# Small servo motor with holding brake

## Who needs it
An automation brand sells small pick-and-place and dosing axes with its own drives. It wants a matching motor, made under contract, that holds a raised load and knows its position after a power cut.

## Performance
- 50 W from 200 V three-phase; 0.159 N m rated at 3,000 rpm, 0.557 N m peak, 6,000 rpm at most
- Shaft load: 78 N across, 20 mm from the flange; 54 N thrust toward the motor
- Holds rated torque without power; releases on 24 V DC, 10% low
- At least 500,000 positions a turn; whole turns still counted with the main supply off

## Fits
- Machine: 40 mm square flange, 30 h7 pilot 2.5 mm high, two M4 screws on a 46 mm circle, put in from behind
- Coupling: plain 8 h6 shaft, reaching 25 mm from the flange
- Drive: 5 V, RS-485 pair and a 3.6 V back-up line

## Limits
- Body at most 130 mm behind the flange; 65 mm high over the plugs
- At most 700 g without cables
- 40 °C ambient; IP65 except at the shaft opening
- Both cables lead toward the load and unplug without opening the motor; earth connects first

## Volume, cost and maker
- 20,000 a year
- Factory cost at most €85
- The maker builds small motors. Its moulds may have two side slides at most. Assembly is by hand, so every electrical joint must be within reach when it is made.

# The design

## What 50 W asks of a 40 mm square

0.159 N m at 3,000 rpm (314 rad/s) is 50 W. The machine fixes the section, so only length is free. Two corners must stay open for the M4 screws, and the other two can hold the screws that tie the motor together.

The cases that size the parts are rated torque for heat, 78 N at 20 mm for shaft and bearings, a power cut under load for the brake, and 6,000 rpm for the rotor.

## Five choices that set the layout

| Choice | Rejected | Taken | What decides |
|---|---|---|---|
| Stator | One ring, wound by needle | Twelve teeth, each wound alone | A 1.2 mm needle lane takes 0.44 mm off each coil's 1.8 mm mean build; copper loss rises from 14.4 to 19 W |
| Housing | One 83 mm can | Three lengths | In a can, the phase joint lies 53 mm down from the open end |
| Front bearing | 22 mm outside | 19 mm outside | 22 mm does not pass the 19.6 mm stator bore, and would need a cover in the mounting face |
| Brake | One friction face | Two | One face holds 0.147 N m, below the 0.159 asked |
| Turn counter | Gear train | Magnet and two magnetic switches | Gears, shafts and more sensors work against the cost aim; the drive already offers a back-up line |

## Torque from a 36 mm stator

A 36 mm stator leaves 2 mm of housing at the flats and 1.25 mm at the screw grooves. At 38 mm the grooves would have 0.25 mm left.

The stack is 48 sheets of 0.35 mm, 16.8 mm long. The rotor is 19 mm across and the air gap 0.3 mm. Rated torque needs a gap shear of 0.159 / (2π × 0.0095² × 0.0168) = 17 kPa, a moderate figure for a magnet rotor. Copper loss is 3 × 0.61² × 12.9 = 14.4 W cold. The 0.212 mm wire carries 17 A/mm², which is high, so epoxy fills both winding ends. The front end gives its heat straight to the housing, the rear end through the stack.

Eight poles over twelve slots cog every 15°. Two magnet rows offset by 7.5° cancel the main part of that. At 6,000 rpm each 0.61 g magnet pulls outward with about 2 N, which its bond and the glass-fibre binding share. At that speed the winding generates about 100 V between lines, inside the 200 V supply.

## A shaft that goes in from the rear

The bearing centres lie 81 mm apart. With 78 N at 20 mm, the front bearing carries 78 × 103.5 / 81 = 100 N and the rear one 22 N. The highest bending stress is where the 8 mm shaft begins, 2.7 mm from the flange: 32 × 78 × 17.3 / (π × 8³) = 27 MPa. C45, hardened and tempered, takes that easily: even trebled for the sharp step, 81 MPa is far below its bending fatigue limit of about 300 MPa.

The front bearing (10 × 19 × 5) rides in with the rotor and floats against a wave washer. The rear one (6 × 17 × 6) is fixed, which keeps the encoder's gap steady. It stands 0.15 mm proud of its boss, so the retainer clamps the outer ring, and the encoder hub clamps the inner ring. The 54 N thrust passes through this bearing and retainer into the rear casting.

## Holding a load without power

Six springs of 8.1 N press the armature, a disc of lining and a fixed plate together. Two faces at 10 mm with friction of 0.3 hold 2 × 49 × 0.010 × 0.3 = 0.29 N m. Friction could fall to 0.17 before rated torque slips.

The disc floats on a hexagonal hub. Its play lets the shaft turn about 0.55° each way while held, and the armature's play on its spacers can add 0.4°. Ground spacers set the 0.15 mm release gap.

## Position, and turns with the supply off

An LED shines through a grating and a 22 mm glass disc onto photodiodes. The disc is coded for 20 bits, 1,048,576 positions a turn, and runs 0.4 mm from the grating. A ring magnet on the same hub works the two switches that count turns on the back-up line.

## Three castings and their seams

The front casting holds the stator, the bracket the power connector, and the rear casting the brake and rear bearing. The bracket's web also helps to keep brake dust out of the stator. Each spigot groove leaves 0.65 mm for a 0.8 mm O-ring cord, a squeeze of 19%. One dowel clocks all three castings, and two M3 × 75 screws tie them.

## Plugs and leads

Both plugs enter keyed shrouds taller than their pins, and squeeze a foam gasket round them. The power receptacle stands on the bracket alone, clear of the seam. The earth pin is 0.8 mm longer than the others. Inside, a cast tube keeps the leads off the shaft. The encoder leads have slack, so the cap can be lifted before they are unplugged.

## What the pieces are made of

| Pieces | Material | Process and what it asks |
|---|---|---|
| Three housings | Aluminium A380 | Die cast with drafted cores; fits, faces, pads and small holes are machined |
| Cap, plugs, receptacles, insulators, bobbin | PBT-GF30 V0 | Injection moulded; drafted walls |
| Encoder base | PPS-GF40 | Moulded, then bored to fit the bearing boss |
| Laminations | M270-35A | Stamped, one tooth a stroke |
| Shaft | Steel C45 | Turned, hardened, ground between centres |
| Rotor cores, brake hub, magnet body | Sintered steel | Pressed to shape; fits and pole faces ground |
| Armature, brake plate | Steel DC01 | Blanked, ground flat, nickel plated |
| Friction disc | Phenolic lining | Hot-pressed, faced, broached |
| Encoder hub; brake spacers | Aluminium 6061-T6; stainless steel 303 | Turned; spacers ground to length |
| Cable grommet, gland bush | Nitrile | Pressed in moulds |
| Cap gasket; plug gaskets | Nitrile; foam | Die cut |
| Circuit boards | FR4 | Etched and drilled |

At 20,000 a year, casting and moulding tools cost less per motor than machining these shapes from solid. Bearings, magnets, screws, contacts, code disc, LED and O-rings are bought.

## Build order and service

1. Wind the teeth, close the ring, solder its board, shrink it into the hot front housing and pot it.
2. Lay in the wave washer and slide in the rotor with its front bearing.
3. Fit the wired bracket and push the phase plug through its web.
4. Plug in the brake, release it with 24 V, and slide its housing on while turning the shaft until the hexagon enters.
5. Fit tie screws, rear bearing, retainer, encoder and cap.

Cables change from outside. Reaching the brake means removing the encoder, which must then be zeroed again.

## Check against the brief

| Target | Verdict |
|---|---|
| 50 W and 0.159 N m at 40 °C | To be tested; winding temperature is the main risk. At 120 °C the copper loses about 20 W and the released brake adds 5.6 W, so the heat path into the buyer's plate must be worked out first; 16 mm of length is free for a longer stack |
| 0.557 N m peak; 6,000 rpm | To be tested |
| 78 N across, 54 N thrust | Met; 27 MPa in the shaft; 100 N on the front bearing, rated at about 1.4 kN, gives about 15,000 h at 3,000 rpm; thrust and the washer's 25 N put 26 N on each of three M2 retainer screws, which take over 1 kN |
| Holds 0.159 N m | Met; 0.29 N m at friction 0.3 |
| Releases at 21.6 V | To be tested; the estimate is 58 N of pull across a worn 0.25 mm gap, against 49 N of springs |
| 500,000 positions; turns counted | To be tested; the disc is coded for 1,048,576 |
| Machine and coupling sizes | Met; the shaft is 8 h6 from 2.7 mm before the flange to its tip at 25 mm |
| M4 screws from behind | Met as drawn; a 7 mm head clears the groove by 0.25 mm, or 0.1 mm with the screw hard over in its hole; the cast groove still needs a tolerance that keeps this |
| Drive connections | Met; all three have contacts in the encoder plug |
| 130 mm body | Met; 114 mm |
| 65 mm high | Met; 58.7 mm at the gland nut |
| 700 g | Met; 600 g |
| IP65 except at the shaft | To be tested |
| Cables forward, unpluggable, earth first | Met; the earth pin leads by 0.8 mm |
| Two mould slides | Met; the bobbin uses both |
| Joints within reach | Met in the build order above |
| €85 | Not costed; castings, sintered parts and the gearless turn counter serve it, but quotes must settle it before tools are ordered |

Four weak spots stay open:
- The winding has no temperature sensor, so the drive's thermal model must protect it; the buyer has yet to confirm that it can.
- In the widest H7 bore the stator's shrink is only 0.015 mm. Heating can use that up, and the epoxy must then hold the torque. Peak torque asks under 0.1 MPa of it in the front pocket, but the bond must be proved over heat cycles, or the shrink raised.
- Nothing but the bearing's own seals guards the shaft opening. The buyer must say whether liquid reaches it; if so, a shaft seal has to be added.
- The encoder board is drawn without its chips, photodiodes and magnetic switches. Their circuit needs checking against data sheets before boards are ordered, and the controller's firmware is still to be written.

design.py (build123d, millimetres) builds the pieces and their assembly, and ends with product, the parts list, where each made piece names the folder of its shop programs. Its other words: bodies: what moves as one, the first standing still; joins: how the copies of a body hold; joints: a tree, each at 0 in the pose drawn; after: joints that move first; flexible: thin and springy; stops: copies that meet at the end of a range; springs: their two ends; cables: drawn only; order: each copy with the way it comes from, and how far; show: about six seconds of the product at work; stands: false if it is held, hung or bolted down; mounted: what a wall, door or bench holds; in_place: wound, tied or threaded where it sits; carries: the load of its use; yearly: how many are made in a year; spec: the ratings, loads, sizes and flows of such a product; drives: what moves each axis; tools: tool points with their payload; tolerances: datums, sizes and fits that matter, by piece. Part 1 of 3:

FILE: design.py
"""50 W AC servo motor, 40 mm frame, with a spring-applied brake and a multi-turn absolute encoder."""

from math import cos, radians, sin, sqrt, tan

from build123d import *


# Pieces on the axis are drawn with z along the shaft and y up. A station (_Z) counts from the flange face.
# The plugs are drawn with x along the shaft and z up from the pad that they stand on.

# ---- Frame
FRAME, CORNER_R = 40, 2.5
AXIS_H = FRAME / 2
GROOVE_AT, GROOVE_R, GROOVE_EDGE_R = 12, 5.5, 1.2  # the key's way to the mounting screws
BRACKET_Z, BRAKE_HOUSING_Z, CAP_Z, REAR_Z = -28, -37.5, -83, -114  # the three seams and the rear face
SEAM = 0.25  # edge break at each housing joint
LEAD = 0.3  # lead-in of seats and spigots
PAD_W, PAD_H, PAD_Z, PAD_SLOPE = 20, 0.6, -7, 35  # raised top under the power plug
PIN_DRAFT, CORE_DRAFT, CAST_R = 1.2, 4, 0.8  # cored holes, pockets and corners of the die castings
DRAFT = 1  # mouldings

# ---- Flange
FLANGE_T, PILOT_D, PILOT_H = 5, 30, 2.5
MOUNT_D, MOUNT_CIRCLE, MOUNT_ANGLES = 4.3, 46, (135, 315)  # for M4 screws
TIE_M, TIE_CIRCLE, TIE_ANGLES, TIE_THREAD = 3, 43, (45, 225), 8
TIE_HOLE, TIE_HEAD_D, TIE_SINK, TIE_L = 3.5, 6.2, 5.5, 75  # tightened to 0.8 N m
TIE_WASHER = (6, 3.1, 0.5)  # shuts the screw's hole off from the encoder
SHAFT_HOLE_D = 12.5

# ---- Bearings: bore, outside, width, outside of the inner ring
FRONT_BEARING = (10, 19, 5, 12.9)  # 6800, the floating one, which passes through the stator with the rotor
REAR_BEARING = (6, 17, 6, 9.2)  # 606, the fixed one
BALL_SHARE = 0.28  # a ball's diameter, of outside less bore
FRONT_BEARING_Z, REAR_BEARING_Z = -5, -86.5  # their rear faces
FRONT_BOSS_D, FRONT_POCKET_D, FRONT_POCKET_Z = 23.6, 34.6, -3
WASHER_OD, WASHER_ID, WASHER_T = 18.7, 15.3, 0.25  # preloads both bearings
WASHER_SEAT_Z, WASHER_WAVES, WASHER_SQUEEZE = 1, 3, 0.55
REAR_SHOULDER_Z = REAR_BEARING_Z + REAR_BEARING[2]
BOSS_D, BOSS_CIRCLE, BEARING_SHOULDER_D = 26, 21.4, 14.6  # the rear bearing's boss
BOSS_Z = REAR_BEARING_Z + 0.15  # the bearing stands proud of it, so that the retainer clamps the outer ring
RETAINER_T, RETAINER_D, RETAINER_BORE, RETAINER_LOBE_R = 1, 17, 14.6, 2.2
RETAINER_ANGLES, RETAINER_THREAD = (60, 180, 300), 5
SMALL_M, SMALL_HOLE = 2, 2.3  # the screws of retainer, brake, encoder and encoder plug

# ---- Intermediate bracket: two spigots with O-rings, a web against brake dust, and the earth screw
SPIGOT_D, SPIGOT_L, SPIGOT_PLAY = 36, 2.8, 0.02
SEAL_BORE, SEAL_CORD = 34.5, 0.8
SEAL_GROOVE_D, SEAL_GROOVE_W, SEAL_LAND = 34.7, 1.1, 0.4
DOWEL_D, DOWEL_L, DOWEL_AT = 2, 16, (17.6, 10.3)  # clocks the three housings
DOWEL_PRESS, DOWEL_HOLE, DOWEL_DEPTH = 0.02, 2.1, 4  # tight in the bracket, free in its two neighbours
BRACKET_BORE, WEB_T = 33.4, 2.5
GUARD_D, GUARD_BORE, GUARD_H, GUARD_DRAFT = 17.4, 14.4, 4.6, 2.5  # a tube that keeps the leads off the shaft
LEAD_HOLE, LEAD_HOLE_AT = (10, 3.6), (-1.2, 12.6)  # for the leads of phases and brake
EARTH_AT, EARTH_M, EARTH_BOSS_D, EARTH_BOSS_H = (11, 3), 2.5, 6, 2.4
LUG_T, LUG_L, LUG_ANGLE = 0.5, 7, 125
LOCK_WASHER = (5.5, 2.7, 0.5)  # DIN 6798 A, pressed flat

# ---- Stator: 12 segments, each wound by itself, in star; 12.9 ohm a phase, 14.4 W of copper loss at the rated 0.61 A
STATOR_D, STATOR_BORE, SHRINK_FIT = 36, 19.6, 0.04
SLOTS, SHEET_T, SHEETS = 12, 0.35, 48
STACK_Z, STACK_L = -8, SHEETS * SHEET_T
STACK_REAR = STACK_Z - STACK_L
TOOTH_W, SLOT_MOUTH, SLOT_CORNER_R = 2.8, 1.6, 0.3
SHOE_R, NECK_R, YOKE_R = 10.35, 10.8, 15.5  # along a tooth
KEY_AT, KEY_R, KEY_OUT, KEY_PLAY = 17, 0.45, 0.2, 0.03  # the round dovetail between two segments
INSULATOR_T, INSULATOR_H, INSULATOR_W, INSULATOR_D = 0.8, 3.3, 6.4, 32.9
GUIDE_R, GUIDE_W, GUIDE_H = 10, 5.2, 2.4  # the insulator's inner wall
EAR_L, EAR_PLAY = 1.2, 0.05  # two ears reach behind the tooth's shoe
PAPER, COIL_GAP = 0.15, 0.16  # the slot liner, and the room for it between two coils
COIL_FROM, COIL_TO, LINER_L = NECK_R + PAPER, YOKE_R - PAPER, STACK_L + 2 * INSULATOR_T
TAIL_D, TAIL_START_R, TAIL_END_R, TAIL_HOLE = 0.4, 11.15, 14.75, 0.6  # the two ends of a coil, doubled, twisted and tinned stiff
RING_D, RING_BORE, RING_T, RING_PLAY = 31.6, 20.2, 0.8, 0.15  # connection board
RING_Z = STACK_REAR - INSULATOR_H - RING_T
POTTING_D, POTTING_Z = 33.1, RING_Z - 0.7
PHASE_R, PHASE_HOLE, TERMINAL_D, TERMINAL_H = 11.5, 0.8, 1.2, 4
PHASE_PLUG_W, PHASE_PLUG_L, PHASE_PLUG_PLAY = 2.9, 9, 0.8  # it is pushed on through the bracket's web
FIRST_COIL = 165
COIL_ANGLES = [FIRST_COIL + k * 360 / SLOTS for k in range(SLOTS)]
PHASE_ANGLES = [a - 180 / SLOTS for a in COIL_ANGLES[:3]]

# ---- Rotor: 8 poles in two offset rows
ROTOR_D, POLES, ROWS, ROW_OFFSET = 19, 8, 2, 7.5
ROW_L = STACK_L / ROWS
CORE_D, CORE_BORE = 14.7, 9
RIB_W, RIB_H = 0.6, 0.4  # between the magnets
MAGNET_T, MAGNET_EDGE, MAGNET_SPAN = 2, 1.2, 39

# ---- Shaft
SHAFT_D, SHAFT_L, TIP_CHAMFER = 8, 25, 0.5
ROOT_D, STEP_Z = 9, 2.7
CENTRE_D, CENTRE_DRILL, CENTRE_DEPTH = 3.6, 1.6, 4
JOURNAL_Z, COLLAR_D, WAIST_D, TAIL_SHAFT_D, ENCODER_SEAT_D = 0.3, 12, 8.8, 7.8, 5
PRESS, JOURNAL_PRESS, SLIP = 0.018, 0.005, 0.01  # fits of cores and brake hub, bearings, and encoder hub, on seats ground within 0.006
CLAMP_GAP = 0.3  # journal and shaft end stop short, so that the encoder hub clamps the rear bearing's inner ring
SHAFT_END_Z, END_M, END_THREAD, END_CENTRE_D = -93.5, 2.5, 5, 3

# ---- Brake: 49 N on two faces at 10 mm, with a lining of friction 0.3 or more, hold 0.29 N m; hot and at 21.6 V the coil still pulls 58 N across a gap worn to 0.25
BRAKE_D, BRAKE_BORE, BRAKE_BACK_Z, POLE_Z = 34, 8.6, -79, -51  # magnet body
BRAKE_ROOM_D, BRAKE_SEAT_L, BRAKE_PLAY = 35, 3, 0.15
BRAKE_EDGE, PUNCH_LAND = 0.4, 0.15  # clears the corner of the seat
BRAKE_SCREW_ANGLES, BRAKE_THREAD = (0, 120, 240), 5.3
INNER_POLE_D, OUTER_POLE_BORE, COIL_POCKET = 16, 25.2, 20
LEAD_SLOT_W, LEAD_SLOT_Y = 4.4, 13.4
BOBBIN_D, BOBBIN_BORE, BOBBIN_L, BOBBIN_T = 24.9, 16.1, 19.4, 0.8
BRAKE_COIL_D = 24.6
POLE_CIRCLE, SPACER_ANGLES, SPRING_ANGLES = 29.7, (30, 150, 270), range(0, 360, 60)
SPRING_D, SPRING_WIRE, SPRING_COILS, SPRING_FREE = 2.5, 0.4, 13, 12.9  # 8.1 N each
SPRING_POCKET_D, SPRING_POCKET = 2.7, 9
BRAKE_GAP, ARMATURE_T, ARMATURE_BORE = 0.15, 2.8, 9.6
DISC_D, DISC_T = 25.5, 3.5  # the spacers keep it within 0.3 of the axis
PLATE_D, PLATE_T, PLATE_BORE, PLATE_CORNER_R = 33.8, 1.8, 15.5, 1.2
HUB_AF, HUB_CORNER_R, HUB_LEAD, HUB_PLAY = 12, 0.5, 0.5, 0.06  # the hexagon on which the disc floats, with 0.55 degrees of backlash each way
HUB_BORE, HUB_L, HUB_Z = 8, 5, -42.5
SPACER_D, SPACER_BORE, SPACER_THREAD, GUIDE_PLAY = 3.6, 2.1, 6, 0.2
SPACER_L = BRAKE_GAP + ARMATURE_T + DISC_T
BRAKE_SOCKET, BRAKE_PLUG, BRAKE_PLUG_IN = (7, 4.4, 3.6), (4.5, 3.4, 2.4), 3.2  # two ways at 1.25 pitch, polarised
BRAKE_SOCKET_AT, BRAKE_SOCKET_ANGLE = (11.9, -1.5), -55  # its mouth, on the rear of the bracket's web

# ---- Encoder
STEP_D, STEP_H = 34, 1.6  # centres the cap
BASE_Z = CAP_Z - STEP_H
BASE_D, BASE_PLAY = 30, 0.04  # the base is bored to fit the rear bearing's boss, which centres it
BASE_FLOOR_Z, BASE_FLOOR_T, BASE_HOLE_D = -90, 1.5, 9.5
CHAMBER_D, CHAMBER_WALL = 23.4, 1.2
POST_D, POST_CIRCLE, POST_ANGLES = 4.6, 30.4, (55, 235)
PEG_D, PEG_H, PEG_HOLE, PEG_ANGLES = 1, 1.4, 1.1, (150, 325)  # locate the board, and so its sensor, on the base
PEGS_CIRCLE = CHAMBER_D + CHAMBER_WALL
LED_Y, LED_D, LED_RIM_D, LED_L = -8.7, 3, 3.8, 5.2
LED_LEG, LED_PITCH, LED_LEG_Y, LED_HOLE = 0.5, 2.5, -13.5, 0.9
LAMP_BOSS_W, LAMP_BOSS_R, LAMP_NOTCH_W = 5.6, 0.8, 5
GRATING, GRATING_Z, GRATING_POCKET, GRATING_PLAY = (4, 4, 0.5), -95.3, 0.3, 0.06
CODE_D, CODE_T, CODE_Z, CODE_PLAY = 22, 1, -96.2, 0.06  # the disc's tracks are centred within this play, under a camera, before its glue sets
ENCODER_HUB_D, ENCODER_HUB_Z, ENCODER_FLANGE_D = 8, REAR_BEARING_Z, 11
ENCODER_WEB_T, HEAD_ROOM_D = 1.8, 5  # for the hub's screw
COUNT_MAGNET_D, COUNT_MAGNET_T = 11, 1.2
BOARD_Z, BOARD_T, BOARD_FLAT_Y, BOARD_EAR_R = -99, 1.6, 13, 2.6
SOCKET_Y, SOCKET, HARNESS_PLUG = 9.6, (9, 2.9, 4.25), (8, 2.1, 5)  # JST SH, 7 ways
SOCKET_FLOOR, SOCKET_GRIP = 1.3, 0.03

# ---- Encoder cap
CAP_DRAFT, CAP_EDGE_R, CAP_PAD_H = 0.6, 0.8, 1.9
CAP_WALL, CAP_RIM, CAP_PLAY = 2, 0.8, 0.2
CAP_NOTCH_R, CAP_NOTCH = 2.6, 2.6  # for the screws' heads
CAP_SCREW_M, CAP_SCREW_AT, CAP_SCREW_L, CAP_THREAD = 2.5, (16.7, 10), 35, 8
CAP_SCREWS = [CAP_SCREW_AT, (-CAP_SCREW_AT[0], -CAP_SCREW_AT[1])]
CAP_HOLE, CAP_BOSS_R = 2.8, 3.6
CAP_GASKET_T, CAP_GASKET_GAP = 1.2, 0.95  # free and squeezed
INSERT_D, INSERT_L, INSERT_THREAD, INSERT_KNURL = 3, 5, 4, 0.06

# ---- Both plugs: a keyed shroud, taller than the pins, guides the plug's contact block down onto a foam gasket that seals round each pin
SHROUD_T, SHROUD_H, SHROUD_FLOOR, SHROUD_LEAD = 0.85, 5.6, 0.8, 0.4
SHROUD_PLAY, POCKET_H, RECEPTACLE_PLAY = 0.1, 5.8, 0.1
GASKET_T, GASKET_GAP, GASKET_HOLE = 1.5, 1, 1  # free and squeezed
BLOCK_Z, BLOCK_TOP = SHROUD_FLOOR + GASKET_GAP, 8.6
BLOCK_R, BLOCK_KEY, BLOCK_LEAD = 0.6, 1.8, 0.2
PIN_D, PIN_H, PIN_HOLE, EARTH_LEAD = 0.6, 4.3, 0.7, 0.8  # the earth pin makes first and breaks last
CONTACT_D, CONTACT_L, CONTACT_GRIP, CONTACT_DEPTH = 1.3, 5.5, 0.04, 3
BARREL_L, BARREL_BORE, BARB = 2.2, 0.9, 0.04  # the crimp barrel of pins and sockets; their barbs are drawn plain
MOUTH_D, MOUTH_T = 0.8, 0.7  # the wall that keeps a finger from a socket
CONTACT_Z = BLOCK_Z + MOUTH_T

# ---- Power plug: three phases, earth and two brake wires, each in a cell of its own; earth stands between phases and brake
POWER_Z = -28.5
POWER_L, POWER_W, POWER_R, POWER_LIFT = 14, 18, 1.5, 0.7
POWER_SEAM, POWER_EAVE, POWER_TOP, CROWN_W = 8.6, 9.2, 12.2, 12
NOSE_FROM, NOSE_TO, NOSE_W, NOSE_R = 6, 13, 19.2, 3
LOCK_M, LOCK_AT, LOCK_SEAT, LOCK_NOTCH_R, LOCK_SCOOP = 1.6, (3, -7), 1.3, 1.9, 20
LOCKS = [LOCK_AT, (-LOCK_AT[0], -LOCK_AT[1])]
LOCK_L, LOCK_HOLE, LOCK_THREAD, LOCK_DRILL, FOOT_D = 12, 1.8, 2.65, 3.2, 3.4
POWER_CABLE_D, POWER_CABLE_H = 7, 6.6
GROMMET_D, GROMMET_SEAT_D, GROMMET_RIM_D, GROMMET_RIM = 8.8, 8.4, 9.4, 1.6
COLLAR_W, COLLAR_L, COLLAR_R = 8.4, 2, 0.8  # the grommet's square head
CLAMP_X, CLAMP_T, CLAMP_D = 8.6, 1.2, 6.4  # the ribs that grip the jacket
POWER_BLOCK, POWER_BLOCK_AT = (4.6, 11.4), (-2.8, -1.4)  # the receptacle stands on the bracket alone, clear of the seam
POWER_WINDOW, WINDOW_R, WINDOW_DEPTH = (4.6, 11.8), 1.6, 5.8
POWER_SPIGOT = 3.9  # lines the window, and keeps the pins from its earthed wall
POWER_WALL, WIRE_ROOM_X, LID_ROOM_W, LID_BAY_Y = 1.2, 1.7, 7.4, -6.8
PHASE_PINS = [(-1, -4.4), (1, -2.3), (-1, -0.2)]  # from the block's middle
BRAKE_PINS, EARTH_PIN = [(-1, 4.4), (1, 4.4)], (1, 1.9)
POWER_PINS = [*PHASE_PINS, *BRAKE_PINS, EARTH_PIN]

# ---- Encoder plug: 5 V, ground, data pair, battery pair and shield
SIGNAL_Z = -95.8
HOOD_L, HOOD_W, HOOD_TOP = 15.6, 19.4, 15.1
HOOD_R, HOOD_EDGE_R, PAD_INSET = 2.6, 0.6, 0.1
HOOD_SCREW_AT, HOOD_SINK_D, HOOD_SINK = (3.7, -6.3), 4.1, 2.4
HOOD_SCREWS = [HOOD_SCREW_AT, (-HOOD_SCREW_AT[0], -HOOD_SCREW_AT[1])]
HOOD_WALL, HOOD_ROOF, HOOD_ROOM = 1.4, 2, (9.8, 5.2)
HOOD_CORING, HOOD_CORING_AT = (7.2, 3.6), (2.7, 6.5)
HOOD_SCREW_L = 16  # tightened to 0.1 N m; the hood bears on the inserts themselves
NECK_D, NECK_H = 10, 9.8
NECK_PITCH, NECK_BORE, NECK_TO = 0.75, 6.4, 18.5  # M10 x 0.75
NUT_D, NUT_AF, NUT_L, NUT_HEX = 12, 12.6, 12, 3.5
NUT_RIBS, NUT_RIB_D, NUT_RIB_FROM = 30, 0.4, 2.5  # grip ribs on the skirt
NUT_LIP, NUT_HOLE, NUT_THREAD, NUT_DRILL = 2, 8.2, 8.8, 9.3
SIGNAL_CABLE_D, BUSH_D, BUSH_L = 6.2, 8.8, 5.7
BUSH_BORE, BUSH_RIM_D, BUSH_RIM, BUSH_SQUEEZE = 5.7, 9.2, 2.4, 0.25  # the nut has 0.95 of thread left to take up a thin cable
SIGNAL_WINDOW, SIGNAL_WINDOW_R, SIGNAL_SPIGOT = (9.4, 4.8), 0.7, 3
SIGNAL_BLOCK, CARRIER_T, CARRIER_PLAY = (9.2, 4.6), 1.2, 0.05
SIGNAL_PINS = [(x, -1) for x in (-2.2, 0, 2.2)] + [(x, 1) for x in (3.3, 1.1, -1.1, -3.3)]

MOTOR = Location(Plane.YZ.shift_origin((0, 0, AXIS_H)))
POWER_PAD = Location((POWER_Z, 0, FRAME + PAD_H))
POWER_SEAT = POWER_PAD * Location(POWER_BLOCK_AT)
SIGNAL_PAD = Location((SIGNAL_Z, 0, FRAME + CAP_PAD_H))
UP = (Align.CENTER, Align.CENTER, Align.MIN)
DOWN = (Align.CENTER, Align.CENTER, Align.MAX)
ALONG = (0, 90, 0)
PITCH = {1.6: 0.35, 2: 0.4, 2.5: 0.45, 3: 0.5}


def polar(radius, angle):
    return radius * cos(radians(angle)), radius * sin(radians(angle))


def circle_of(diameter, angles):
    return [polar(diameter / 2, angle) for angle in angles]


def lean(height, angle=DRAFT):
    """What a drafted wall gives way over its height."""
    return height * tan(radians(angle))


def at(z, xy=(0, 0), turn=0, flip=False):
    """A place on the motor's axis; flipped, the piece's z points to the rear."""
    return MOTOR * Location((*xy, z), (0, 0, turn)) * Location((0, 0, 0), (180 if flip else 0, 0, 0))


def section(*points):
    """Half of a turned section, from (radius, z) points; a third number rounds that corner."""
    with BuildSketch(Plane.XZ) as half:
        Polygon(*[point[:2] for point in points], align=None)
        for r, z, corner in (point for point in points if len(point) == 3):
            fillet(half.vertices().sort_by_distance((r, z))[0], corner)
    return half.sketch


def outline(inset=0, z=0):
    """The body's section: a square with a groove at each mounting hole."""
    side, groove = FRAME - 2 * inset, GROOVE_AT - inset + FRAME / 4
    with BuildSketch(Plane.XY.offset(z)) as shape:
        RectangleRounded(side, side, max(CORNER_R - inset, inset / 2))
        with Locations((-groove, groove), (groove, -groove)):
            RectangleRounded(FRAME / 2, FRAME / 2, GROOVE_R + inset / 2, mode=Mode.SUBTRACT)
        edges = [v for v in shape.vertices() if v.X * v.Y < 0 and max(abs(v.X), abs(v.Y)) > side / 2 - 0.01]
        fillet(edges, max(GROOVE_EDGE_R - inset, inset / 2))
    return shape.sketch


def cored_hole(d, z_narrow, z_wide, draft=PIN_DRAFT):
    """What a tapered core pin leaves: d at its tip."""
    wide = d / 2 + lean(abs(z_wide - z_narrow), draft)
    return revolve(section((0, z_narrow), (d / 2, z_narrow), (wide, z_wide), (0, z_wide)), Axis.Z, mode=Mode.PRIVATE)


def drilled_hole(d, z, depth, way=-1):
    """A blind hole with the point of its drill."""
    floor = z + way * depth
    return revolve(section((0, z), (d / 2, z), (d / 2, floor), (0, floor + way * 0.3 * d)), Axis.Z, mode=Mode.PRIVATE)


def tapped_hole(m, z, depth, way=-1):
    """A blind thread; the tap drill goes three pitches deeper."""
    core, end, floor = (m - PITCH[m]) / 2, z + way * depth, z + way * (depth + 3 * PITCH[m])
    return revolve(section((0, z), (m / 2, z), (m / 2, end), (core, end), (core, floor), (0, floor + way * 0.6 * core)), Axis.Z, mode=Mode.PRIVATE)


def led_in_bore(d, length):
    """A through bore with a lead-in at both ends."""
    r = d / 2
    return revolve(section((0, 0), (r + LEAD, 0), (r, LEAD), (r, length - LEAD), (r + LEAD, length), (0, length)), Axis.Z, mode=Mode.PRIVATE)


def ring(outer, inner, length):
    with BuildPart() as part:
        Cylinder(outer / 2, length, align=UP)
        Cylinder(inner / 2, length, align=UP, mode=Mode.SUBTRACT)
    return part.part


# ======================================================================== housings


def body_length(length, pad_from=None, pad_stock=0):
    """A length of the body from z = 0 back, with broken edges and, if asked for, the raised top."""
    with BuildPart() as body:
        extrude(outline(), -length)
        chamfer(body.edges().filter_by(Plane.XY), SEAM)
        if pad_from is not None:
            with BuildSketch(Plane.XY.offset(pad_from)):
                with Locations((0, FRAME / 2 - PAD_H)):
                    Trapezoid(PAD_W + 2 * PAD_H / tan(radians(PAD_SLOPE)), 2 * PAD_H + pad_stock, PAD_SLOPE, align=(Align.CENTER, Align.MIN))
            extrude(amount=-length - pad_from)
    return body.part


def pad_top(z):
    """The plane of the pad that carries the power plug, with x along the shaft, on a housing that begins at z."""
    return Plane(origin=(0, FRAME / 2 + PAD_H, POWER_Z - z), x_dir=(0, 0, 1), z_dir=(0, 1, 0))


def lock_hole():
    """Blind and flat-bottomed, so that it passes no seal by."""
    with BuildPart() as hole:
        Cylinder(LOCK_M / 2, LOCK_THREAD, align=DOWN)
        Cylinder((LOCK_M - PITCH[LOCK_M]) / 2, LOCK_DRILL, align=DOWN)
    return hole.part


def dowel_hole(z, way):
    """Blind, with a lead-in."""
    r = DOWEL_HOLE / 2
    with BuildPart() as hole:
        add(drilled_hole(DOWEL_HOLE, z, DOWEL_DEPTH, way))
        revolve(section((0, z), (r + LEAD, z), (r, z + way * LEAD), (0, z + way * LEAD)), Axis.Z)
    return hole.part


def front_housing_skin(pad_stock=0):
    with BuildPart() as skin:
        add(body_length(-BRACKET_Z, PAD_Z, pad_stock))
        with BuildPart() as flange:
            with BuildSketch():
                RectangleRounded(FRAME, FRAME, CORNER_R)
            extrude(amount=-FLANGE_T)
            chamfer(flange.edges().group_by(Axis.Z)[-1], SEAM)
    return skin.part


def front_pocket():
    """The cast room round the front bearing's boss, as (radius, z) from the boss to the stator's shoulder."""
    return [(FRONT_BOSS_D / 2, FRONT_BEARING_Z), (FRONT_BOSS_D / 2 + lean(FRONT_POCKET_Z - FRONT_BEARING_Z, CORE_DRAFT), FRONT_POCKET_Z, CAST_R),
            (FRONT_POCKET_D / 2 - lean(FRONT_POCKET_Z - STACK_Z, CORE_DRAFT), FRONT_POCKET_Z, CAST_R), (FRONT_POCKET_D / 2, STACK_Z)]


def make_front_housing():
    seat, bore, pilot = FRONT_BEARING[1] / 2, STATOR_D / 2, PILOT_D / 2
    with BuildPart() as housing:
        add(front_housing_skin())
        revolve(section((0, 0), (pilot, 0), (pilot, PILOT_H - LEAD), (pilot - LEAD, PILOT_H), (0, PILOT_H)), Axis.Z)
        revolve(section((0, PILOT_H), (SHAFT_HOLE_D / 2, PILOT_H), (SHAFT_HOLE_D / 2, WASHER_SEAT_Z), (seat, WASHER_SEAT_Z),
                        (seat, FRONT_BEARING_Z + LEAD), (seat + LEAD, FRONT_BEARING_Z), *front_pocket(), (bore, STACK_Z),
                        (bore, BRACKET_Z + LEAD), (bore + LEAD, BRACKET_Z), (0, BRACKET_Z)), Axis.Z, mode=Mode.SUBTRACT)
        with Locations(*circle_of(MOUNT_CIRCLE, MOUNT_ANGLES)):
            Cylinder(MOUNT_D / 2, FLANGE_T, align=DOWN, mode=Mode.SUBTRACT)
        with Locations(*circle_of(TIE_CIRCLE, TIE_ANGLES)):
            Cylinder(TIE_M / 2, TIE_THREAD, align=DOWN, mode=Mode.SUBTRACT)
            add(cored_hole(TIE_HOLE, -TIE_THREAD, BRACKET_Z), mode=Mode.SUBTRACT)
        with Locations(pad_top(0) * Location(LOCKS[0])):
            add(lock_hole(), mode=Mode.SUBTRACT)
        with Locations(DOWEL_AT):
            add(dowel_hole(BRACKET_Z, 1), mode=Mode.SUBTRACT)
    return housing.part


BRACKET_L = BRACKET_Z - BRAKE_HOUSING_Z


def spigot_profile():
    """A spigot with its O-ring groove, as (radius, height) from the joint face outward."""
    r, groove = (SPIGOT_D - SPIGOT_PLAY) / 2, SEAL_GROOVE_D / 2
    return [(r, 0), (r, SEAL_LAND), (groove, SEAL_LAND), (groove, SEAL_LAND + SEAL_GROOVE_W), (r, SEAL_LAND + SEAL_GROOVE_W),
            (r, SPIGOT_L - LEAD), (r - LEAD, SPIGOT_L)]


def phase_arc(width, height, draft):
    """A curved bar over the three phase terminals, as wide as given at z = 0 and wider above."""
    low, high = width / 2, width / 2 + lean(height, draft)
    with BuildPart() as bar:
        with Locations(Location((0, 0, 0), PHASE_ANGLES[0])):
            add(revolve(section((PHASE_R - low, 0), (PHASE_R + low, 0), (PHASE_R + high, height), (PHASE_R - high, height)), Axis.Z,
                        PHASE_ANGLES[-1] - PHASE_ANGLES[0], mode=Mode.PRIVATE))
        with Locations(*circle_of(2 * PHASE_R, PHASE_ANGLES[::2])):
            add(cored_hole(width, 0, height, draft))
    return bar.part


def bracket_guard():
    """The guard tube and the boss of the earth screw, behind the web."""
    with BuildPart() as guard:
        for xy, r, high in (((0, 0), GUARD_D / 2, GUARD_H), (EARTH_AT, EARTH_BOSS_D / 2, EARTH_BOSS_H)):
            root = r + lean(high, GUARD_DRAFT)
            with Locations((*xy, -BRACKET_L)):
                add(revolve(section((0, -high), (r, -high), (root, 0, CAST_R - 0.3), (root + CAST_R, 0), (root + CAST_R, 1), (0, 1)), Axis.Z, mode=Mode.PRIVATE))
    return guard.part


def bracket_rear_room(depth=SPIGOT_L):
    """The cast room inside the rear spigot."""
    r, floor = BRACKET_BORE / 2 - 0.6, -BRACKET_L
    return revolve(section((0, floor), (r, floor, CAST_R), (r + lean(depth, CORE_DRAFT), floor - depth), (0, floor - depth)), Axis.Z, mode=Mode.PRIVATE)


def web_openings(high=WEB_T):
    """The cored ways through the web, for the shaft, the leads and the phase plug."""
    with BuildPart() as openings:
        add(cored_hole(GUARD_BORE, -BRACKET_L - GUARD_H, high - BRACKET_L, GUARD_DRAFT))
        with BuildSketch(Plane.XY.offset(-BRACKET_L)):
            with Locations(LEAD_HOLE_AT):
                SlotOverall(*LEAD_HOLE)
        extrude(amount=high, taper=-CORE_DRAFT)
        with Locations((0, 0, -BRACKET_L)):
            add(phase_arc(PHASE_PLUG_W + PHASE_PLUG_PLAY, high, CORE_DRAFT))
    return openings.part


def make_bracket():
    web = -BRACKET_L + WEB_T
    with BuildPart() as bracket:
        add(body_length(BRACKET_L, 0))
        revolve(section((0, 0), *spigot_profile(), (0, SPIGOT_L)), Axis.Z)
        revolve(section((0, -BRACKET_L), *[(r, -BRACKET_L - h) for r, h in spigot_profile()], (0, -BRACKET_L - SPIGOT_L)), Axis.Z)
        with Locations((0, 0, web)):
            Cylinder(BRACKET_BORE / 2, SPIGOT_L - web, align=UP, mode=Mode.SUBTRACT)
        add(bracket_rear_room(), mode=Mode.SUBTRACT)
        add(bracket_guard())
        with Locations(EARTH_AT):
            Cylinder(EARTH_M / 2, BRACKET_L + SPIGOT_L, align=DOWN, mode=Mode.SUBTRACT)
        add(web_openings(), mode=Mode.SUBTRACT)
        with Locations(DOWEL_AT):
            Cylinder((DOWEL_D - DOWEL_PRESS) / 2, BRACKET_L, align=DOWN, mode=Mode.SUBTRACT)
        with Locations(*circle_of(TIE_CIRCLE, TIE_ANGLES)):
            add(cored_hole(TIE_HOLE, -BRACKET_L, 0, 2 * PIN_DRAFT), mode=Mode.SUBTRACT)
        with BuildSketch(pad_top(BRACKET_Z)):
            with Locations(POWER_BLOCK_AT):
                RectangleRounded(*POWER_WINDOW, WINDOW_R)
        extrude(amount=-WINDOW_DEPTH, mode=Mode.SUBTRACT)
        with Locations(pad_top(BRACKET_Z) * Location(LOCKS[1])):
            add(lock_hole(), mode=Mode.SUBTRACT)
    return bracket.part


BRAKE_HOUSING_L = BRAKE_HOUSING_Z - CAP_Z


def tie_passage():
    """The cored way of a tie screw through the brake housing: two pins that meet, and the room for its head."""
    seat = -BRAKE_HOUSING_L + TIE_SINK
    with BuildPart() as way:
        add(cored_hole(TIE_HOLE, 0.6 * seat, 0))
        add(cored_hole(TIE_HOLE, 0.6 * seat, seat))
        add(cored_hole(TIE_HEAD_D, seat, -BRAKE_HOUSING_L, 2 * PIN_DRAFT))
    return way.part


def make_brake_housing():
    rear, floor, boss, step = (z - BRAKE_HOUSING_Z for z in (CAP_Z, BRAKE_BACK_Z, BOSS_Z, BASE_Z))
    mouth, room, seat, shoulder = SPIGOT_D / 2, BRAKE_ROOM_D / 2, REAR_BEARING[1] / 2, REAR_SHOULDER_Z - BRAKE_HOUSING_Z
    with BuildPart() as housing:
        add(body_length(BRAKE_HOUSING_L))
        revolve(section((0, rear), (STEP_D / 2, rear), (STEP_D / 2, step + LEAD), (STEP_D / 2 - LEAD, step), (BOSS_D / 2, step),
                        (BOSS_D / 2, boss + LEAD), (BOSS_D / 2 - LEAD, boss), (0, boss)), Axis.Z)
        revolve(section((0, 0), (mouth + LEAD, 0), (mouth, -LEAD), (mouth, -SPIGOT_L - 0.5), (room, -SPIGOT_L - 1),
                        (room, floor + BRAKE_SEAT_L + 0.5), (BRAKE_D / 2, floor + BRAKE_SEAT_L), (BRAKE_D / 2, floor),
                        (BEARING_SHOULDER_D / 2, floor), (BEARING_SHOULDER_D / 2, shoulder), (seat, shoulder),
                        (seat, boss + LEAD), (seat + LEAD, boss), (0, boss)), Axis.Z, mode=Mode.SUBTRACT)
        with Locations(*circle_of(TIE_CIRCLE, TIE_ANGLES)):
            add(tie_passage(), mode=Mode.SUBTRACT)
        with Locations((0, 0, floor)):
            with Locations(*circle_of(BOSS_CIRCLE, BRAKE_SCREW_ANGLES)):
                Cylinder(SMALL_HOLE / 2, floor - boss, align=DOWN, mode=Mode.SUBTRACT)
        with Locations(*circle_of(BOSS_CIRCLE, RETAINER_ANGLES)):
            add(tapped_hole(SMALL_M, boss, RETAINER_THREAD, 1), mode=Mode.SUBTRACT)
        with Locations(*[(*xy, step) for xy in circle_of(POST_CIRCLE, POST_ANGLES)]):
            Cylinder(SMALL_M / 2, floor - step, align=UP, mode=Mode.SUBTRACT)
        with Locations(*CAP_SCREWS):
            add(tapped_hole(CAP_SCREW_M, rear, CAP_THREAD, 1), mode=Mode.SUBTRACT)
        with Locations(DOWEL_AT):
            add(dowel_hole(0, -1), mode=Mode.SUBTRACT)
    return housing.part


CAP_L = CAP_Z - REAR_Z


def cap_room():
    """The inside of the cap, round the bosses of its two screws."""
    with BuildPart() as room:
        add(Solid.extrude_taper(outline(CAP_WALL).face(), (0, 0, CAP_WALL - CAP_L), CAP_DRAFT))
        fillet(room.edges().group_by(Axis.Z)[0], CAP_WALL / 4)
        with Locations(*CAP_SCREWS):
            add(cored_hole(2 * CAP_BOSS_R, 0, -CAP_L, CAP_DRAFT), mode=Mode.SUBTRACT)
        add(cored_hole(STEP_D + CAP_PLAY, -STEP_H - 0.3, 0))
        extrude(outline(CAP_RIM), -CAP_GASKET_GAP)
    return room.part


def cap_top():
    """The plane of the pad that carries the encoder plug, with x along the shaft."""
    return Plane(origin=(0, FRAME / 2 + CAP_PAD_H, SIGNAL_Z - CAP_Z), x_dir=(0, 0, 1), z_dir=(0, 1, 0))


def cap_openings():
    """The window for the receptacle and the holes for the two inserts."""
    depth = CAP_PAD_H + CAP_WALL + 0.6
    with BuildPart() as openings:
        with BuildSketch(cap_top()):
            RectangleRounded(*SIGNAL_WINDOW, SIGNAL_WINDOW_R)
        extrude(amount=-depth, taper=DRAFT)
        with BuildSketch(cap_top()):
            with Locations(*HOOD_SCREWS):
                Circle(INSERT_D / 2)
        extrude(amount=-depth)
    return openings.part


def make_encoder_cap():
    seat = -CAP_L + CAP_NOTCH
    with BuildPart() as cap:
        add(Solid.extrude_taper(outline().face(), (0, 0, -CAP_L), CAP_DRAFT))
        fillet(cap.edges().group_by(Axis.Z)[0], CAP_EDGE_R)
        with BuildSketch(cap_top()):
            RectangleRounded(HOOD_L - 2 * PAD_INSET, HOOD_W - 2 * PAD_INSET, HOOD_R - PAD_INSET)
        extrude(amount=-CAP_PAD_H - 0.6, taper=-DRAFT)
        add(cap_room(), mode=Mode.SUBTRACT)
        add(cap_openings(), mode=Mode.SUBTRACT)
        with BuildSketch(Plane.XY.offset(seat)):
            with Locations(*[(x + CAP_NOTCH_R * x / abs(x), y) for x, y in CAP_SCREWS]):
                SlotCenterToCenter(2 * CAP_NOTCH_R, 2 * CAP_NOTCH_R)
        extrude(amount=-CAP_NOTCH, mode=Mode.SUBTRACT)
        with Locations(*CAP_SCREWS):
            add(cored_hole(CAP_HOLE, seat / 2, 0, CAP_DRAFT), mode=Mode.SUBTRACT)
            add(cored_hole(CAP_HOLE, seat / 2, seat, CAP_DRAFT), mode=Mode.SUBTRACT)
    return cap.part


def make_cap_gasket():
    with BuildPart() as gasket:
        with BuildSketch():
            add(outline(CAP_RIM + 0.1))
            Circle((STEP_D + CAP_PLAY) / 2, mode=Mode.SUBTRACT)
            with Locations(*CAP_SCREWS):
                Circle(CAP_HOLE / 2, mode=Mode.SUBTRACT)
        extrude(amount=CAP_GASKET_T)
    return gasket.part


# ======================================================================== stator


def segment_outline():
    """One tooth along +x, with its share of the yoke; its key lies in the notch of the next."""
    half = 180 / SLOTS
    shoe = [tuple(Vector(r, -SLOT_MOUTH / 2).rotate(Axis.Z, half))[:2] for r in (STATOR_BORE / 2 - 1, SHOE_R)]
    side = [*shoe, (NECK_R, TOOTH_W / 2), (YOKE_R, TOOTH_W / 2), (YOKE_R, lean(YOKE_R, half)), polar(STATOR_D, half)]
    with BuildSketch() as shape:
        Polygon(*[(x, -y) for x, y in side], *reversed(side), align=None)
        fillet([v for v in shape.vertices() if abs(abs(v.Y) - TOOTH_W / 2) < 0.001], SLOT_CORNER_R)
        Circle((STATOR_D + SHRINK_FIT) / 2, mode=Mode.INTERSECT)
        Circle(STATOR_BORE / 2, mode=Mode.SUBTRACT)
        with Locations(Vector(KEY_AT, KEY_OUT).rotate(Axis.Z, half)):
            Circle(KEY_R - KEY_PLAY)
        with Locations(Vector(KEY_AT, KEY_OUT).rotate(Axis.Z, -half)):
            Circle(KEY_R, mode=Mode.SUBTRACT)
    return shape.sketch


def make_lamination():
    with BuildPart() as lamination:
        extrude(segment_outline(), SHEET_T)
    return lamination.part


def make_insulator():
    """Covers one end of a tooth; its ears locate it, its two walls guide the wire, and the outer one carries and centres the connection board."""
    outward, shoe = (Align.MIN, Align.CENTER), Vector(SHOE_R, -SLOT_MOUTH / 2).rotate(Axis.Z, 180 / SLOTS)
    ear = [(GUIDE_R, GUIDE_W / 2), (GUIDE_R, shoe.Y + EAR_PLAY), (shoe.X + EAR_PLAY, shoe.Y + EAR_PLAY), (NECK_R, TOOTH_W / 2 + PAPER), (NECK_R, GUIDE_W / 2)]
    with BuildPart() as insulator:
        with BuildSketch():
            with Locations((YOKE_R, 0)):
                Rectangle(STATOR_D / 2, INSULATOR_W, align=outward)
            Circle(INSULATOR_D / 2, mode=Mode.INTERSECT)
        extrude(amount=INSULATOR_H + RING_T, taper=DRAFT / 2)
        with Locations((0, 0, INSULATOR_H)):
            Cylinder((RING_D + RING_PLAY) / 2, RING_T, align=UP, mode=Mode.SUBTRACT)
        with Locations((GUIDE_R, 0)):
            Box(NECK_R - GUIDE_R, GUIDE_W, GUIDE_H, align=(*outward, Align.MIN))
            Box(YOKE_R + PAPER - GUIDE_R, TOOTH_W, INSULATOR_T, align=(*outward, Align.MIN))
        with BuildSketch():
            Polygon(*ear, align=None)
            mirror(about=Plane.XZ)
        extrude(amount=EAR_L, dir=(0, 0, -1))
    return insulator.part


def make_slot_liner():
    """Aramid paper, folded round one side of a coil: it parts it from tooth, yoke and the next phase, and stands out at both ends of the stack."""
    half = 180 / SLOTS
    with BuildPart() as liner:
        with BuildSketch() as shape:
            Polygon((NECK_R, TOOTH_W / 2), (YOKE_R, TOOTH_W / 2), *[(r, lean(r, half)) for r in (YOKE_R, NECK_R)], align=None)
            fillet(shape.vertices().group_by(Axis.Y)[0], SLOT_CORNER_R)
            Polygon(*[(r, TOOTH_W / 2 + PAPER) for r in (COIL_FROM, COIL_TO)], *[(r, lean(r, half) - COIL_GAP) for r in (COIL_TO, COIL_FROM)],
                    align=None, mode=Mode.SUBTRACT)
        extrude(amount=LINER_L / 2, both=True)
    return liner.part


def make_stator_coil():
    """Wound on a tooth that lies along +x; its two ends stand out to the rear through the connection board."""
    width, length = TOOTH_W + 2 * PAPER, LINER_L
    with BuildPart() as coil:
        for r in (COIL_FROM, COIL_TO):
            build = lean(r, 180 / SLOTS) - COIL_GAP - width / 2
            with BuildSketch(Plane.YZ.offset(r)):
                RectangleRounded(width + 2 * build, length + 2 * build, build)
        loft()
        Box(STATOR_D, width, length, mode=Mode.SUBTRACT)
        with Locations(*[(r, 0, -length / 2) for r in (TAIL_START_R, TAIL_END_R)]):
            Cylinder(TAIL_D / 2, INSULATOR_H - INSULATOR_T + RING_T + 0.4, align=DOWN)
    return coil.part


def make_stator_potting():
    """Cast round a mandrel: it buries both ends of the winding and the connection board, bonds them to the housing, and leads their heat to it."""
    bore, coil, insulator, middle = STATOR_BORE / 2, make_stator_coil(), make_insulator(), STACK_Z - STACK_L / 2
    with BuildPart() as potting:
        revolve(section((bore, FRONT_BEARING_Z), *front_pocket(), (bore, STACK_Z)), Axis.Z)
        with Locations((0, 0, POTTING_Z)):
            add(ring(POTTING_D, STATOR_BORE, STACK_REAR - POTTING_Z))
        with BuildSketch(Plane.XY.offset(STACK_REAR)):
            with PolarLocations(0, SLOTS, PHASE_ANGLES[0]):
                Rectangle(SHOE_R, SLOT_MOUTH, align=(Align.MIN, Align.CENTER))
            Circle(bore, mode=Mode.SUBTRACT)
        extrude(amount=STACK_L)
        with BuildSketch(Plane.XY.offset(middle)):
            RegularPolygon(YOKE_R, SLOTS, major_radius=False, rotation=PHASE_ANGLES[0])
            RegularPolygon(NECK_R, SLOTS, major_radius=False, rotation=PHASE_ANGLES[0], mode=Mode.SUBTRACT)
        extrude(amount=LINER_L / 2, both=True, mode=Mode.SUBTRACT)
        with Locations(*[Location((0, 0, z), (flip, 0, angle)) for z, flip in ((STACK_Z, 0), (STACK_REAR, 180)) for angle in COIL_ANGLES]):
            add(insulator, mode=Mode.SUBTRACT)
        with Locations(*[Location((0, 0, middle), angle) for angle in COIL_ANGLES]):
            add(coil, mode=Mode.SUBTRACT)
        with Locations((0, 0, RING_Z)):
            add(ring(RING_D, RING_BORE, RING_T), mode=Mode.SUBTRACT)
            with Locations(*circle_of(2 * PHASE_R, PHASE_ANGLES)):
                add(make_phase_terminal(), mode=Mode.SUBTRACT)
    return potting.part


def make_connection_board():
    with BuildPart() as board:
        with BuildSketch():
            Circle(RING_D / 2)
            Circle(RING_BORE / 2, mode=Mode.SUBTRACT)
            with Locations(*circle_of(2 * TAIL_START_R, COIL_ANGLES), *circle_of(2 * TAIL_END_R, COIL_ANGLES)):
                Circle(TAIL_HOLE / 2, mode=Mode.SUBTRACT)
            with Locations(*circle_of(2 * PHASE_R, PHASE_ANGLES)):
                Circle(PHASE_HOLE / 2, mode=Mode.SUBTRACT)
        extrude(amount=RING_T)
    return board.part


def make_phase_terminal():
    """Its collar lies in the potting, and its pin stands out of it."""
    with BuildPart() as terminal:
        Cylinder(PIN_D / 2, TERMINAL_H, align=DOWN)
        chamfer(terminal.edges().group_by(Axis.Z)[0], PIN_D / 4)
        Cylinder(TERMINAL_D / 2, RING_Z - POTTING_Z, align=DOWN)
        Cylinder(PHASE_HOLE / 2 - 0.05, RING_T + 0.3, align=UP)
    return terminal.part


def make_phase_plug():
    """Its face is at z = 0; its curve lets it through the web one way only."""
    with BuildPart() as plug:
        with Locations((0, 0, -PHASE_PLUG_L)):
            add(phase_arc(PHASE_PLUG_W, PHASE_PLUG_L, DRAFT / 2))
        with Locations(*[Location((*xy, 0), (180, 0, 0)) for xy in circle_of(2 * PHASE_R, PHASE_ANGLES)]):
            add(contact_cell(PHASE_PLUG_L), mode=Mode.SUBTRACT)
    return plug.part


# ======================================================================== rotor


def shaft_front():
    """The shaft from its tip to the collar, as (diameter, station)."""
    journal = FRONT_BEARING[0] + JOURNAL_PRESS
    return [(SHAFT_D - 2 * TIP_CHAMFER, SHAFT_L), (SHAFT_D, SHAFT_L - TIP_CHAMFER), (SHAFT_D, STEP_Z),
            (ROOT_D, STEP_Z - TIP_CHAMFER), (ROOT_D, JOURNAL_Z + TIP_CHAMFER), (journal, JOURNAL_Z), (journal, FRONT_BEARING_Z), (COLLAR_D, FRONT_BEARING_Z)]


def shaft_rear():
    """The shaft from its rear end to the collar, as (diameter, station)."""
    seat, journal, hub, core = ENCODER_SEAT_D - SLIP, REAR_BEARING[0] + JOURNAL_PRESS, HUB_BORE + PRESS, CORE_BORE + PRESS
    land, shoulder = REAR_BEARING_Z + CLAMP_GAP, REAR_SHOULDER_Z
    hub_end, core_end = HUB_Z - HUB_L - 1, STACK_REAR - 1
    return [(seat - 2 * LEAD, SHAFT_END_Z), (seat, SHAFT_END_Z + LEAD), (seat, land), (journal, land + TIP_CHAMFER),
            (journal, shoulder), (TAIL_SHAFT_D, shoulder), (TAIL_SHAFT_D, hub_end), (hub, hub_end + 0.5), (hub, HUB_Z),
            (WAIST_D, HUB_Z), (WAIST_D, core_end), (core, core_end + 0.5), (core, STACK_Z), (COLLAR_D, STACK_Z)]


def make_shaft():
    cone = (CENTRE_D - CENTRE_DRILL) / 2 / tan(radians(30))
    with BuildPart() as shaft:
        revolve(section((0, SHAFT_L), *[(d / 2, z) for d, z in shaft_front() + shaft_rear()[::-1]], (0, SHAFT_END_Z)), Axis.Z)
        with Locations((0, 0, SHAFT_L)):
            Cone(CENTRE_DRILL / 2, CENTRE_D / 2, cone, align=DOWN, mode=Mode.SUBTRACT)
        add(drilled_hole(CENTRE_DRILL, SHAFT_L, CENTRE_DEPTH), mode=Mode.SUBTRACT)
        add(tapped_hole(END_M, SHAFT_END_Z, END_THREAD, 1), mode=Mode.SUBTRACT)
        with Locations((0, 0, SHAFT_END_Z)):
            Cone(END_CENTRE_D / 2, 0, END_CENTRE_D / 2 / tan(radians(30)), align=UP, mode=Mode.SUBTRACT)
    return shaft.part


def core_outline():
    with BuildSketch() as shape:
        Circle(CORE_D / 2)
        with PolarLocations(CORE_D / 2, POLES, 180 / POLES):
            Rectangle(2 * RIB_H, RIB_W)
    return shape.sketch


def make_rotor_core():
    with BuildPart() as core:
        extrude(core_outline(), ROW_L)
        add(led_in_bore(CORE_BORE, ROW_L), mode=Mode.SUBTRACT)
    return core.part


def magnet_outline():
    """Thick in the middle and thin at the edges, against cogging."""
    r, half = CORE_D / 2, MAGNET_SPAN / 2
    with BuildSketch() as shape:
        with BuildLine():
            ThreePointArc(polar(r, -half), (r, 0), polar(r, half))
            Line(polar(r, half), polar(r + MAGNET_EDGE, half))
            ThreePointArc(polar(r + MAGNET_EDGE, half), (r + MAGNET_T, 0), polar(r + MAGNET_EDGE, -half))
            Line(polar(r + MAGNET_EDGE, -half), polar(r, -half))
        make_face()
    return shape.sketch


def make_magnet():
    with BuildPart() as magnet:
        extrude(magnet_outline(), ROW_L)
    return magnet.part


def make_rotor_binding():
    """Glass fibre wound over both rows of magnets, and soaked in epoxy that fills the hollows between them."""
    with BuildPart() as binding:
        add(ring(ROTOR_D, CORE_D + MAGNET_T + 1, STACK_L))
        for row in range(ROWS):
            with BuildSketch(Plane.XY.offset(row * ROW_L)):
                with PolarLocations(0, POLES, row * ROW_OFFSET):
                    add(magnet_outline())
            extrude(amount=ROW_L, mode=Mode.SUBTRACT)
    return binding.part


def ball_track(bore, outside, width, play=0):
    with BuildPart() as track:
        with Locations((0, 0, width / 2)):
            Torus((bore + outside) / 4, BALL_SHARE * (outside - bore) / 2 + play)
    return track.part


def make_inner_ring(bore, outside, width, ring_d):
    with BuildPart() as inner:
        add(ring(ring_d, bore, width))
        add(ball_track(bore, outside, width, 0.05), mode=Mode.SUBTRACT)
    return inner.part


def make_outer_ring(bore, outside, width, ring_d):
    with BuildPart() as outer:
        add(ring(outside, outside - 0.25 * (outside - bore), width))
        with Locations((0, 0, 0.3)):
            add(ring(outside, ring_d + 0.1, width - 0.6))  # balls, cage and both seals are drawn as one with this ring
        add(ball_track(bore, outside, width))
    return outer.part


def make_wave_washer():
    rise = (WASHER_SEAT_Z - FRONT_BEARING_Z - FRONT_BEARING[2] + WASHER_SQUEEZE - WASHER_T) / 2
    rims = [Edge.make_spline([Vector(*polar(d / 2, a), rise * (1 + cos(radians(WASHER_WAVES * a)))) for a in range(0, 360, 10)], periodic=True)
            for d in (WASHER_ID, WASHER_OD)]
    with BuildPart() as washer:
        add(Solid.extrude(Face.make_surface_from_curves(*rims), (0, 0, WASHER_T)))
    return washer.part


def retainer_outline():
    with BuildSketch() as shape:
        Circle(RETAINER_D / 2)
        with PolarLocations(BOSS_CIRCLE / 2 - RETAINER_LOBE_R, len(RETAINER_ANGLES), RETAINER_ANGLES[0]):
            SlotCenterToCenter(2 * RETAINER_LOBE_R, 2 * RETAINER_LOBE_R)
        fillet([v for v in shape.vertices() if abs(Vector(v).length - RETAINER_D / 2) < 0.01], RETAINER_T)
    return shape.sketch

def make_retainer():
    with BuildPart() as retainer:
        with BuildSketch():
            add(retainer_outline())
            Circle(RETAINER_BORE / 2, mode=Mode.SUBTRACT)
            with Locations(*circle_of(BOSS_CIRCLE, RETAINER_ANGLES)):
                Circle(SMALL_HOLE / 2, mode=Mode.SUBTRACT)
        extrude(amount=RETAINER_T)
    return retainer.part


# ======================================================================== brake

MAGNET_BODY_L = POLE_Z - BRAKE_BACK_Z


def magnet_body_outline():
    """Round, with a slot at the top for the coil's leads."""
    with BuildSketch() as shape:
        Circle((BRAKE_D - BRAKE_PLAY) / 2)
        with Locations((0, OUTER_POLE_BORE / 2 - 1)):
            RectangleRounded(LEAD_SLOT_W, BRAKE_D, 0.5, align=(Align.CENTER, Align.MIN), mode=Mode.SUBTRACT)
    return shape.sketch


def magnet_body_edge():
    """What the chamfer takes from the back edge; it ends in the flat land of its punch."""
    land = (BRAKE_D - BRAKE_PLAY) / 2 - PUNCH_LAND
    return revolve(section((land - BRAKE_EDGE, 0), (BRAKE_D, 0), (BRAKE_D, BRAKE_EDGE), (land, BRAKE_EDGE)), Axis.Z, mode=Mode.PRIVATE)


def make_magnet_body():
    with BuildPart() as body:
        extrude(magnet_body_outline(), MAGNET_BODY_L)
        add(magnet_body_edge(), mode=Mode.SUBTRACT)
        Cylinder(BRAKE_BORE / 2, MAGNET_BODY_L, align=UP, mode=Mode.SUBTRACT)
        with Locations((0, 0, MAGNET_BODY_L - COIL_POCKET)):
            add(ring(OUTER_POLE_BORE, INNER_POLE_D, COIL_POCKET), mode=Mode.SUBTRACT)
        with Locations(*[(*xy, MAGNET_BODY_L) for xy in circle_of(POLE_CIRCLE, SPRING_ANGLES)]):
            Cylinder(SPRING_POCKET_D / 2, SPRING_POCKET, align=DOWN, mode=Mode.SUBTRACT)
        with Locations(*circle_of(POLE_CIRCLE, SPACER_ANGLES)):
            add(tapped_hole(SMALL_M, MAGNET_BODY_L, SPACER_THREAD), mode=Mode.SUBTRACT)
        with Locations(*circle_of(BOSS_CIRCLE, BRAKE_SCREW_ANGLES)):
            add(tapped_hole(SMALL_M, 0, BRAKE_THREAD, 1), mode=Mode.SUBTRACT)
    return body.part


def bobbin_section():
    """Tube and flanges, as (radius, z); the bore and the flanges' inner faces are drafted."""
    bore, rim, tube = BOBBIN_BORE / 2, BOBBIN_D / 2, BOBBIN_BORE / 2 + BOBBIN_T + lean(BOBBIN_L, DRAFT / 2)
    root = BOBBIN_T + lean(rim - tube)
    return [(bore, 0), (rim, 0), (rim, BOBBIN_T), (tube, root), (tube, BOBBIN_L - root), (rim, BOBBIN_L - BOBBIN_T), (rim, BOBBIN_L),
            (bore + lean(BOBBIN_L, DRAFT / 2), BOBBIN_L)]


def make_bobbin():
    with BuildPart() as bobbin:
        revolve(section(*bobbin_section()), Axis.Z)
    return bobbin.part


def make_brake_coil():
    tube, root = bobbin_section()[3]
    with BuildPart() as coil:
        with Locations((0, 0, root)):
            add(ring(BRAKE_COIL_D, 2 * tube, BOBBIN_L - 2 * root))
    return coil.part


def plate_outline(guides=()):
    """A brake plate with a notch for the leads, and notches that slide on the spacers."""
    with BuildSketch() as shape:
        Circle(PLATE_D / 2)
        with Locations((0, LEAD_SLOT_Y)):
            RectangleRounded(LEAD_SLOT_W + 1, BRAKE_D, 1.5, align=(Align.CENTER, Align.MIN), mode=Mode.SUBTRACT)
        for angle in guides:
            with Locations(Location(polar(POLE_CIRCLE / 2 + SPACER_D - GUIDE_PLAY, angle), angle)):
                SlotCenterToCenter(2 * SPACER_D, SPACER_D + GUIDE_PLAY, mode=Mode.SUBTRACT)
        fillet([v for v in shape.vertices() if Vector(v).length > PLATE_D / 2 - 0.01 and abs(v.Y) > 0.01], PLATE_CORNER_R)
    return shape.sketch


def make_armature():
    with BuildPart() as armature:
        extrude(plate_outline(SPACER_ANGLES), ARMATURE_T)
        Cylinder(ARMATURE_BORE / 2, ARMATURE_T, align=UP, mode=Mode.SUBTRACT)
    return armature.part


def make_brake_plate():
    with BuildPart() as plate:
        extrude(plate_outline(), PLATE_T)
        Cylinder(PLATE_BORE / 2, PLATE_T, align=UP, mode=Mode.SUBTRACT)
        with Locations(*circle_of(POLE_CIRCLE, SPACER_ANGLES)):
            Cylinder(SMALL_HOLE / 2, PLATE_T, align=UP, mode=Mode.SUBTRACT)
    return plate.part


def hexagon(across, corner):
    with BuildSketch() as shape:
        RegularPolygon(across / 2, 6, major_radius=False)
        fillet(shape.vertices(), corner)
    return shape.sketch


def make_friction_disc():
    with BuildPart() as disc:
        Cylinder(DISC_D / 2, DISC_T, align=UP)
        extrude(hexagon(HUB_AF + HUB_PLAY, HUB_CORNER_R), DISC_T, mode=Mode.SUBTRACT)
        chamfer([edge for face in disc.faces().filter_by(Plane.XY) for edge in face.inner_wires()[0].edges()], LEAD)
    return disc.part


def hub_blank():
    """A hexagon with a lead-in at both ends; each ends in the flat land of its punch."""
    with BuildPart() as blank:
        with BuildSketch(Plane.XY.offset(HUB_LEAD)):
            add(hexagon(HUB_AF, HUB_CORNER_R))
        extrude(amount=HUB_L - 2 * HUB_LEAD)
        for end, root in ((0, HUB_LEAD), (HUB_L, HUB_L - HUB_LEAD)):
            for z, across in ((root, HUB_AF - 2 * PUNCH_LAND), (end, HUB_AF - 2 * PUNCH_LAND - 2 * HUB_LEAD)):
                with BuildSketch(Plane.XY.offset(z)):
                    add(hexagon(across, HUB_CORNER_R))
            loft()
    return blank.part


def make_brake_hub():
    with BuildPart() as hub:
        add(hub_blank())
        add(led_in_bore(HUB_BORE, HUB_L), mode=Mode.SUBTRACT)
    return hub.part


def make_brake_socket():
    """Lies along +y from its mouth, on z = 0; its key and contacts are left out."""
    with BuildPart() as socket:
        Box(BRAKE_SOCKET[1], BRAKE_SOCKET[0], BRAKE_SOCKET[2], align=(Align.CENTER, Align.MIN, Align.MAX))
        with Locations((0, 0, -BRAKE_SOCKET[2] / 2)):
            Box(BRAKE_PLUG[1], 2 * BRAKE_PLUG_IN, BRAKE_PLUG[2], mode=Mode.SUBTRACT)
    return socket.part


def make_brake_plug():
    with BuildPart() as plug:
        with Locations((0, BRAKE_PLUG_IN, -BRAKE_SOCKET[2] / 2)):
            Box(BRAKE_PLUG[1] + SOCKET_GRIP, BRAKE_PLUG[0], BRAKE_PLUG[2], align=(Align.CENTER, Align.MAX, Align.CENTER))
    return plug.part


def make_spacer():
    return ring(SPACER_D, SPACER_BORE, SPACER_L)


def make_brake_spring():
    return ring(SPRING_D, SPRING_D - 2 * SPRING_WIRE, SPRING_POCKET + BRAKE_GAP)


# ======================================================================== encoder


def lamp_notch():
    """The way of the LED's legs through the base's skirt."""
    back = BASE_FLOOR_Z - BASE_FLOOR_T - BASE_Z
    with BuildPart() as notch:
        with BuildSketch():
            with Locations((0, -CHAMBER_D / 2 - 0.3)):
                Rectangle(LAMP_NOTCH_W, 2 * LAMP_NOTCH_W, align=(Align.CENTER, Align.MAX))
        extrude(amount=back, taper=3 * DRAFT)
    return notch.part
